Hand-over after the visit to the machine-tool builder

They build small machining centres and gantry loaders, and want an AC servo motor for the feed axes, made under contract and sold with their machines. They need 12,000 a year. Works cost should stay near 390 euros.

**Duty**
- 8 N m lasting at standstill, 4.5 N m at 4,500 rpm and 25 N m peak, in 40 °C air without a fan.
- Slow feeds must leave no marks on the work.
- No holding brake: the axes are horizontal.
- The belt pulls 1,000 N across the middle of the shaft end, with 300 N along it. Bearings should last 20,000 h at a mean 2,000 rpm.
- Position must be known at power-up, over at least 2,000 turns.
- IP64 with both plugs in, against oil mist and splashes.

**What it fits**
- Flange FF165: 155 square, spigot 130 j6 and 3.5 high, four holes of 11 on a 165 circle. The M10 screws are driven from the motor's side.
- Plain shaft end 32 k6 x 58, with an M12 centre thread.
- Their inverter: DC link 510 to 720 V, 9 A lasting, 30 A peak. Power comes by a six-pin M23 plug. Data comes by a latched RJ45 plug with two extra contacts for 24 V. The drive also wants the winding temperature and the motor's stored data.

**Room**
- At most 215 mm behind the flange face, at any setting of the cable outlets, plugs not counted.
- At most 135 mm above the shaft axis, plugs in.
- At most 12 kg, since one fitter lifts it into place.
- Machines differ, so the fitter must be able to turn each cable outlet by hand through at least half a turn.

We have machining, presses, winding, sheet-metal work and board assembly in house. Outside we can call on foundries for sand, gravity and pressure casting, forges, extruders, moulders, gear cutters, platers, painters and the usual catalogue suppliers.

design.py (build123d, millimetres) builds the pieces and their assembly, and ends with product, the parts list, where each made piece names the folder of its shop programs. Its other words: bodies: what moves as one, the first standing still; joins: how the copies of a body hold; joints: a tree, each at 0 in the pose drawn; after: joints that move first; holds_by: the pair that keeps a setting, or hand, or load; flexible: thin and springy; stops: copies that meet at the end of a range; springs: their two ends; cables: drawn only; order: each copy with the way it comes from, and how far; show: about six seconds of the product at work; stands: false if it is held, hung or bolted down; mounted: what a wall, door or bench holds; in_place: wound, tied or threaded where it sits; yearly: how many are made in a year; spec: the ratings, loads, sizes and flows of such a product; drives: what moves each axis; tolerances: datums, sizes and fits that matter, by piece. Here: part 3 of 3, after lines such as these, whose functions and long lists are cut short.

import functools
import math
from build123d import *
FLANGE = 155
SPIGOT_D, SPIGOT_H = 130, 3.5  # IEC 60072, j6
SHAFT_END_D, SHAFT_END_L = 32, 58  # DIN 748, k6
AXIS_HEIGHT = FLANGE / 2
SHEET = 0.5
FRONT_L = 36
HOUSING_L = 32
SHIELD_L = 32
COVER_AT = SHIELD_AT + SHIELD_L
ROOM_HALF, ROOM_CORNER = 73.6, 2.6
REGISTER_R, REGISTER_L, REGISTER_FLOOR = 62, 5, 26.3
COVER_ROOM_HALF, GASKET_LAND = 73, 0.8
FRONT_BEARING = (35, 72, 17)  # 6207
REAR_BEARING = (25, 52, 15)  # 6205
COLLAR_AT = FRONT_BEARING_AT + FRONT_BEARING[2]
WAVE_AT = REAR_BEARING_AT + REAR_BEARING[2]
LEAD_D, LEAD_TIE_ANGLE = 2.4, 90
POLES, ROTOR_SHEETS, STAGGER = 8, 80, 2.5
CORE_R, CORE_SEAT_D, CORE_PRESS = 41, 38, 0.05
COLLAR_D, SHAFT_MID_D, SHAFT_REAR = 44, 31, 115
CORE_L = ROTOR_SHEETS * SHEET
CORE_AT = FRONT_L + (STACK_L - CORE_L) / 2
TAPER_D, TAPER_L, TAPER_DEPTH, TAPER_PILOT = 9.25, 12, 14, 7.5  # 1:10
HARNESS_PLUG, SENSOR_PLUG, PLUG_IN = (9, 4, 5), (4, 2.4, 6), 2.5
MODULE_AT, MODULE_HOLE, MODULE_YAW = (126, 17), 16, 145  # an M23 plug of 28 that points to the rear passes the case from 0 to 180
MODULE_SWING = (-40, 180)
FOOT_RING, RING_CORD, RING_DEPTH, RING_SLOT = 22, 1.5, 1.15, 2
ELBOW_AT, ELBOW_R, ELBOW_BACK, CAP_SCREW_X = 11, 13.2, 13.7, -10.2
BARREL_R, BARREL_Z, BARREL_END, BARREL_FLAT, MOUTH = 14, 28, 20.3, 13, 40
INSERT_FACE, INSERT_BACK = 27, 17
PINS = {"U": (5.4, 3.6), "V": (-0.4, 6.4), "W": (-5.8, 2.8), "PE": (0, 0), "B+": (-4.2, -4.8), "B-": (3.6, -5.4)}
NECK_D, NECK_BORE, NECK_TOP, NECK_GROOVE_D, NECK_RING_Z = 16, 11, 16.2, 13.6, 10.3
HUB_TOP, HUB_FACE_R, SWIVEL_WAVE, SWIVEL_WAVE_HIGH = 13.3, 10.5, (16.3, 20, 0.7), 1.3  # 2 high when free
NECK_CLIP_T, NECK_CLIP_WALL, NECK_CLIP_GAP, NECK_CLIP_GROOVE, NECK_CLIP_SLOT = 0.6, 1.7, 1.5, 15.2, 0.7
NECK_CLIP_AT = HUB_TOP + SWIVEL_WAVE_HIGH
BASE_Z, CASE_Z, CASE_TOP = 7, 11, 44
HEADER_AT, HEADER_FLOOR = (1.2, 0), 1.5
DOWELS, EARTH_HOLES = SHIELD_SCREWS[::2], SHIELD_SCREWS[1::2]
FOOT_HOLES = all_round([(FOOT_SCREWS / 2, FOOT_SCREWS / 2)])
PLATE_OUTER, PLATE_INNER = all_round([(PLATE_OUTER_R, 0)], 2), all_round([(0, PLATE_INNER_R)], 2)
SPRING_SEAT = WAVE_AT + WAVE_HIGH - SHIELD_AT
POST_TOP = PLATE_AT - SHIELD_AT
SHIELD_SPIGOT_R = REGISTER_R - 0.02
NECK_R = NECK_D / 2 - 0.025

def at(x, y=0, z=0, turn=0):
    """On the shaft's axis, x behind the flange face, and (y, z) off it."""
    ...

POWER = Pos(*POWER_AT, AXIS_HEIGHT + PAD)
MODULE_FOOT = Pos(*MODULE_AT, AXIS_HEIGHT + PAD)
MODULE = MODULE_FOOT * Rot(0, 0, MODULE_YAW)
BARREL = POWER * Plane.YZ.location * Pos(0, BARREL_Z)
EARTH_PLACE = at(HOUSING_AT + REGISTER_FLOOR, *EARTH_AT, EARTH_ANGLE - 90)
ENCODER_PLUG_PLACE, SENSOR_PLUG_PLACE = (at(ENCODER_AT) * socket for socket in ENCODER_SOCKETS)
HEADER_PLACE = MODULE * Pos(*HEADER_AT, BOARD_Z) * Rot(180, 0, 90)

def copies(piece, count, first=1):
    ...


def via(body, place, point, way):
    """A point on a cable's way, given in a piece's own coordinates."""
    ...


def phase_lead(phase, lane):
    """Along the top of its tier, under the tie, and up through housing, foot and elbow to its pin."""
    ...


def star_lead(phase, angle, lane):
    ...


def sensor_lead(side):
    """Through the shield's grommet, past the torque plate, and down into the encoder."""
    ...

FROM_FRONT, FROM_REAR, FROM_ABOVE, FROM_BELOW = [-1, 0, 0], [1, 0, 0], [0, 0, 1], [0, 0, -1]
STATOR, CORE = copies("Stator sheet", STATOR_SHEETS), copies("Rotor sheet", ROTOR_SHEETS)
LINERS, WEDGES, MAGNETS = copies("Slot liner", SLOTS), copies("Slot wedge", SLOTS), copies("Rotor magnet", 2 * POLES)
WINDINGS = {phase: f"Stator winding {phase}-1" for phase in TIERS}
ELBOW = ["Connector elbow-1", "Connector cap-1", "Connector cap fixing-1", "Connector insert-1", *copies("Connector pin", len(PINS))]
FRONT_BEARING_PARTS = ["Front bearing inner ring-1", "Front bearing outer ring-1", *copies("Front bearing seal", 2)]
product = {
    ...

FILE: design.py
    "springs": [{"copy": "Swivel spring-1", "from": ["module", list((MODULE * Pos(0, 0, HUB_TOP)).position)], "to": ["frame", list((MODULE * Pos(0, 0, NECK_CLIP_AT)).position)]}],
    "stops": [{"joint": "module swivel", "at": a - MODULE_YAW, "between": ["Module base-1", "Module foot-1"]} for a in MODULE_SWING],
    # 174 turns a phase and 0.84 mWb a pole give 70 V at 1000 rpm, and 1.06 N m an ampere when hot: 25 N m at 25 A. A phase has 0.57 ohms.
    "drives": [{"joint": "rotor", "by": [WINDINGS["W"], "Rotor bandage-1"], "rated": 8, "peak": 25, "speed": 4500 * 6, "brake": False}],
    # Motor rail: three phases from the inverter in the cabinet (DC link 510 to 720 V), 7.5 A lasting, 25 A peak: M23 pins U, V, W, leads of 1.5 mm2, windings, star point.
    # Earth: M23 pin PE, a lead of 1.5 mm2, its own screw in the winding housing, and from there the earth pin to every sheet of the stack. The two brake pins are free.
    # Signal rail: 24 V, up to 0.15 A from the drive through the socket's contacts A and B; the interface board makes 5 V, 0.15 A for the encoder and 3.3 V for itself.
    # The signal cable's screen reaches the module's base through the socket's shell and a board screw.
    # Encoder: twelve cores to the board's header (supply, sine, cosine, clock, data, and the temperature sensor's pair, which the encoder loops through).
    # Fuses, stop, safe torque off and the overtemperature trip are the inverter's. The castings are earthed through their bare faces and screws.
    # Leads and harness are cut 20 longer than drawn, to twist in the swivels
    "cables": [
        *[{"d": LEAD_D, "finish": colour, "through": phase_lead(phase, lane)}
          for phase, lane, colour in (("U", (1, 4.5), "black rubber"), ("V", (-1, 0), "brown rubber"), ("W", (1, -5), "grey rubber"))],
        {"d": LEAD_D, "finish": "green-yellow rubber", "through": [via("frame", EARTH_PLACE, (7.2, 0, 2.1), (1, 0, 0)), via("frame", EARTH_PLACE, (14, 0, 2.1), (1, 0, 0)),
                                                             via("frame", EARTH_PLACE, (21, 0, -1), (1, 0, -1)), via("frame", POWER, (5.5, 0, -6), (0, 0, 1)),  # bent forward, clear of the bearing shield's spigot
                                                             via("power elbow", POWER, (5.5, 0, BARREL_Z - 9), (0, 0, 1)), via("power elbow", BARREL, (*PINS["PE"], INSERT_BACK - 1), (0, 0, 1))]},
        *[{"d": 1.8, "finish": "#e8dfc0 plastic", "through": star_lead(phase, angle, lane)} for phase, angle, lane in (("U", 246, 1.9), ("V", 244, 0), ("W", 243, -1.9))],
        *[{"d": 1.3, "finish": colour, "through": sensor_lead(side)} for side, colour in ((-0.7, "red rubber"), (0.7, "blue rubber"))],
        {"d": 4.5, "finish": "black rubber", "through": [via("frame", ENCODER_PLUG_PLACE, (0, 0, HARNESS_PLUG[2]), (0, 0, 1)), via("frame", at(COVER_AT), (8, 48, 0), (0.35, 0.25, -1)),
                                                          via("frame", MODULE_FOOT, (0.5, 0, -8), (0, 0, 1)), via("module", HEADER_PLACE, (0, -1, HEADER_FLOOR + HARNESS_PLUG[2]), (0, 0, -1))]},
    ],
    "order": [
        {"group": "stator", "steps": [
            {"put": STATOR[:1]}, *[{"put": [sheet], "from": FROM_REAR, "travel": 5} for sheet in STATOR[1:]],  # every second one half a turn round
            {"put": ["Earth pin-1"], "from": FROM_REAR, "travel": 45},
            {"put": LINERS, "from": FROM_REAR, "travel": 50},
            {"put": WEDGES, "from": FROM_REAR, "travel": 50},  # pushed in together with the coils
            *[{"put": [winding], "in_place": "wound"} for winding in WINDINGS.values()],  # wound on formers and drawn into the slots
            {"put": [*copies("Inner phase separator", 2), *copies("Outer phase separator", 2)], "in_place": "wound"},
            {"put": ["Sensor barrier-1", "Star point crimp-1"], "from": FROM_REAR, "travel": 10}, {"put": ["Temperature sensor-1"], "from": FROM_REAR, "travel": 10},
            {"put": copies("Lacing cord", 2), "in_place": "tied"}, {"put": ["Lead tie-1"], "in_place": "tied"}]},
        {"group": "core", "steps": [{"put": CORE[:1]}, *[{"put": [sheet], "from": FROM_REAR, "travel": 5} for sheet in CORE[1:]]]},
        {"group": "rotor", "steps": [
            {"put": ["Shaft-1"]}, {"put": ["@core"], "from": FROM_REAR, "travel": 80},
            {"put": MAGNETS[:POLES], "from": FROM_FRONT, "travel": 25}, {"put": MAGNETS[POLES:], "from": FROM_REAR, "travel": 25},  # laid on one by one
            {"put": ["Rotor bandage-1"], "in_place": "wound"},
            # The rotor is balanced in the core's two end planes to G2.5 at 6000 rpm: 4.5 g mm in each
            {"put": ["Balancing putty-1"], "from": FROM_FRONT, "travel": 12}, {"put": ["Balancing putty-2"], "from": FROM_REAR, "travel": 12},
            {"put": ["Rear bearing inner ring-1", "Rear bearing outer ring-1"], "from": FROM_REAR, "travel": 25}]},
        {"group": "encoder", "steps": [
            {"put": ["Encoder body-1", "Encoder shaft-1"]}, {"put": ["Torque plate-1"], "from": FROM_FRONT, "travel": 25},
            {"put": copies("Plate screw", 2), "from": FROM_FRONT, "travel": 25}]},
        {"group": "board", "steps": [
            {"put": ["Interface board-1"]}, {"put": ["Signal socket-1"], "from": FROM_ABOVE, "travel": 10},
            {"put": ["Harness header-1"], "from": FROM_BELOW, "travel": 10}, {"put": ["Harness plug-2"], "from": FROM_BELOW, "travel": 10}]},
        {"group": "shield", "steps": [
            {"put": ["Bearing shield-1"]}, {"put": ["Sensor grommet-1"], "from": FROM_REAR, "travel": 35},
            {"put": ["Harness sleeve-1"], "from": FROM_ABOVE, "travel": 10}, {"put": ["Foot O-ring-2"], "from": FROM_ABOVE, "travel": 10},
            {"put": ["Module foot-1"], "from": FROM_ABOVE, "travel": 10}, {"put": copies("Foot screw", 4, 5), "from": FROM_ABOVE, "travel": 25},
            {"put": ["Swivel O-ring-1"], "from": FROM_ABOVE, "travel": 10}, {"put": ["Module base-1"], "from": FROM_ABOVE, "travel": 15},
            {"put": ["Swivel spring-1"], "from": FROM_ABOVE, "travel": 15}, {"put": ["Swivel ring-1"], "from": FROM_ABOVE, "travel": 15},
            {"put": ["@board"], "from": FROM_ABOVE, "travel": 15},  # the harness's free plug, 9.9 across its corners, drops through the neck's bore of 11
            {"put": copies("Board screw", 2), "from": FROM_ABOVE, "travel": 20}, {"put": ["Module case-1"], "from": FROM_ABOVE, "travel": 35},
            {"put": copies("Case screw", 3), "from": FROM_BELOW, "travel": 12},
            {"put": ["Case screw-4"], "path": [[0, 0, -8.1], [-20, 0, 0]]},
            {"put": ["Shield O-ring-1"], "from": FROM_FRONT, "travel": 15}, {"put": ["Wave spring-1"], "from": FROM_FRONT, "travel": 22}]},
        {"group": "cover", "steps": [{"put": ["Encoder cover-1"]}, {"put": ["Cover gasket-1"], "from": FROM_FRONT, "travel": 10}]},
        {"put": ["Front shield-1"]},
        {"put": FRONT_BEARING_PARTS, "from": FROM_FRONT, "travel": 40},
        {"put": ["Bore circlip-1"], "from": FROM_FRONT, "travel": 20},
        {"put": copies("Dowel pin", 2), "from": FROM_REAR, "travel": 15},
        {"put": ["@rotor"], "from": FROM_REAR, "travel": 100},
        {"put": ["Shaft circlip-1"], "from": FROM_FRONT, "travel": 75},
        {"put": ["@stator"], "from": FROM_REAR, "travel": 100},
        {"put": ["Winding housing-1"], "from": FROM_REAR, "travel": 45},
        {"put": copies("Tie screw", 4), "from": FROM_REAR, "travel": 110},
        {"put": ["Earth terminal-1"], "from": FROM_REAR, "travel": 15},
        {"put": ["Earth spring washer-1"], "from": FROM_REAR, "travel": 15},
        {"put": ["Earth screw-1"], "from": FROM_REAR, "travel": 22},
        {"put": ["Lead sleeve-1"], "from": FROM_ABOVE, "travel": 10},

        {"put": ["Foot O-ring-1"], "from": FROM_ABOVE, "travel": 10},
        {"put": ["Connector foot-1", *ELBOW], "from": FROM_ABOVE, "travel": 20},
        *[{"put": [screw], "path": [[0, 0, 10.4], [3 * x, 3 * y, 0]]} for screw, (x, y) in zip(copies("Foot screw", 4), FOOT_HOLES)],
        {"put": ["@shield"], "from": FROM_REAR, "travel": 80},  # the sensor's lead is first passed through the grommet, and drawn in as the shield goes on
        {"put": copies("Shield screw", 4), "from": FROM_REAR, "travel": 50},
        {"put": ["@encoder"], "from": FROM_REAR, "travel": 45},
        {"put": ["Encoder screw-1"], "from": FROM_REAR, "travel": 75},
        {"put": copies("Plate screw", 2, 3), "from": FROM_REAR, "travel": 50},
        {"put": ["Harness plug-1", "Sensor plug-1"], "from": FROM_ABOVE, "travel": 10},
        {"put": ["@cover"], "from": FROM_REAR, "travel": 30},
        {"put": copies("Cover screw", 4), "from": FROM_REAR, "travel": 50},
        {"put": ["Rating label-1"], "from": FROM_ABOVE, "travel": 10},
    ],
    "show": [
        {"move": {"rotor": 90}, "seconds": 0.6}, {"move": {"rotor": -180}, "seconds": 0.8},
        {"move": {"power swivel": -90}, "seconds": 0.8}, {"move": {"module swivel": -MODULE_YAW}, "seconds": 0.9},
        {"move": {"rotor": 1440}, "seconds": 2, "steady": True},
        {"move": {"module swivel": 0}, "seconds": 0.7}, {"move": {"power swivel": 0}, "seconds": 0.6},
    ],
    # The faces' places and the gauged stack put the encoder within 0.3 of its drawn place (0.65 at worst), which the torque plate follows with 9 N
    "tolerances": {
        "Front shield": {"general": "ISO 2768-mK", "datums": [[0, 70, 0], [0, SPIGOT_D / 2, -SPIGOT_H / 2]], "features": [
            {"at": [0, SPIGOT_D / 2, -SPIGOT_H / 2], "size": [-0.011, 0.014]},  # j6
            {"at": [0, FRONT_BEARING[1] / 2, COLLAR_AT - 8], "size": [-0.012, 0.018], "position": 0.04, "ra": 1.6},  # J7
            {"at": [0, FRONT_BEARING[1] / 2 - 2, COLLAR_AT], "place": 0.05}, {"at": [0, ROOM_HALF + 1.5, FRONT_L], "place": 0.05},
            *[{"at": [*p, FRONT_L - 5], "size": "H7", "position": 0.04} for p in DOWELS]]},
        "Winding housing": {"general": "ISO 2768-mK", "datums": [[ROOM_HALF + 1.5, 0, 0], [0, REGISTER_R, HOUSING_L - 3]], "features": [
            {"at": [0, REGISTER_R, HOUSING_L - 3], "size": "H7", "position": 0.05}, {"at": [REGISTER_R + 6, 0, HOUSING_L], "place": 0.05},
            *[{"at": [*p, 4], "size": "H7", "position": 0.04} for p in DOWELS]]},
        "Bearing shield": {"general": "ISO 2768-mK", "datums": [[REGISTER_R + 6, 0, 0], [0, SHIELD_SPIGOT_R, -1]], "features": [
            *[{"at": [0, SHIELD_SPIGOT_R, z], "size": "js6"} for z in (-1, 1 - REGISTER_L)],  # 0.04 under the register
            {"at": [0, REAR_BEARING[1] / 2, SPRING_SEAT - 8], "size": "H7", "position": 0.04, "ra": 1.6},
            {"at": [0, REAR_BEARING[1] / 2 - 2, SPRING_SEAT], "place": 0.05}, {"at": [ROOM_HALF + 1.2, 0, SHIELD_L], "place": 0.05},
            *[{"at": [x, 2.8, POST_TOP], "place": 0.05} for x, _ in PLATE_OUTER]]},
        "Encoder cover": {"general": "ISO 2768-mK", "datums": [[COVER_ROOM_HALF + GASKET_LAND / 2, 0, 0]], "features": [
            {"at": [COVER_ROOM_HALF + GASKET_LAND + RING_SLOT / 2, 0, RING_DEPTH], "place": 0.04}]},
        "Shaft": {"general": "ISO 2768-mK", "datums": [[0, COLLAR_D / 2 - 2, COLLAR_AT], [0, FRONT_BEARING[0] / 2, COLLAR_AT - 8]], "features": [
            {"at": [0, SHAFT_END_D / 2, -SHAFT_END_L / 2], "size": [0, 0.018], "position": 0.02, "ra": 0.8},  # k6, which begins at +0.002
            {"at": [0, FRONT_BEARING[0] / 2, COLLAR_AT - 8], "size": [0, 0.013], "ra": 0.8},  # k5, which begins at +0.002
            {"at": [0, CORE_SEAT_D / 2, CORE_AT + CORE_L / 2], "size": "h5", "position": 0.02, "ra": 0.8},
            {"at": [0, REAR_BEARING[0] / 2, WAVE_AT - 7], "size": [0, 0.011], "position": 0.01, "ra": 0.8},  # k5, which begins at +0.002
            {"at": [0, 0, SHAFT_REAR - TAPER_DEPTH / 2], "size": [-0.01, 0.01], "position": 0.02, "ra": 0.8},  # ground to a plug gauge
            {"at": [0, REAR_BEARING[0] / 2 - 3, SHAFT_REAR], "place": 0.05}]},
        "Rotor sheet": {"general": "ISO 2768-fH", "features": [{"at": [0, (CORE_SEAT_D - CORE_PRESS) / 2, SHEET / 2], "size": [-0.035, 0.035]}]},  # never loose on its seat; the key takes the torque
        "Module foot": {"general": "ISO 2768-mK", "datums": [[0, -ELBOW_R + 0.6, BASE_Z], [0, NECK_R, HUB_TOP - 1]], "features": [
            *[{"at": [0, NECK_R, z], "size": "h7"} for z in (BASE_Z + 1, HUB_TOP - 1)], {"at": [0, NECK_R - 0.2, NECK_CLIP_AT + NECK_CLIP_T], "place": 0.05}]},
        "Module base": {"general": "ISO 2768-mK", "datums": [[0, ELBOW_R - 1, BASE_Z], [0, NECK_D / 2, CASE_Z - 1]], "features": [
            {"at": [0, NECK_D / 2, CASE_Z - 1], "size": "H8", "ra": 1.6}, {"at": [0, NECK_D / 2 + 1, HUB_TOP], "place": 0.05}]},
    },
    "stands": False,
    "mounted": ["Front shield-1"],
    "spec": {
        "size": [233, FLANGE, None], "grams": 10300,
        "volts": 400, "watts": 2400, "ip": 64, "rpm": 4500,  # power drawn at the rated point; sealed with both plugs in
        "ambient": 80,  # round the board, in the module on a hot motor
        "mates": [["Front shield-1", "PCD 165"], ["Shaft-1", "M12"]],
        "loads": [{"on": "Shaft-1", "newtons": 1000, "way": [0, 0, -1], "at": [-SHAFT_END_L / 2, 0, AXIS_HEIGHT]},
                  {"on": "Shaft-1", "newtons": 300, "way": [1, 0, 0], "at": [-SHAFT_END_L, 0, AXIS_HEIGHT]}, {"joint": "rotor", "newton_metres": 25}],
    },
}
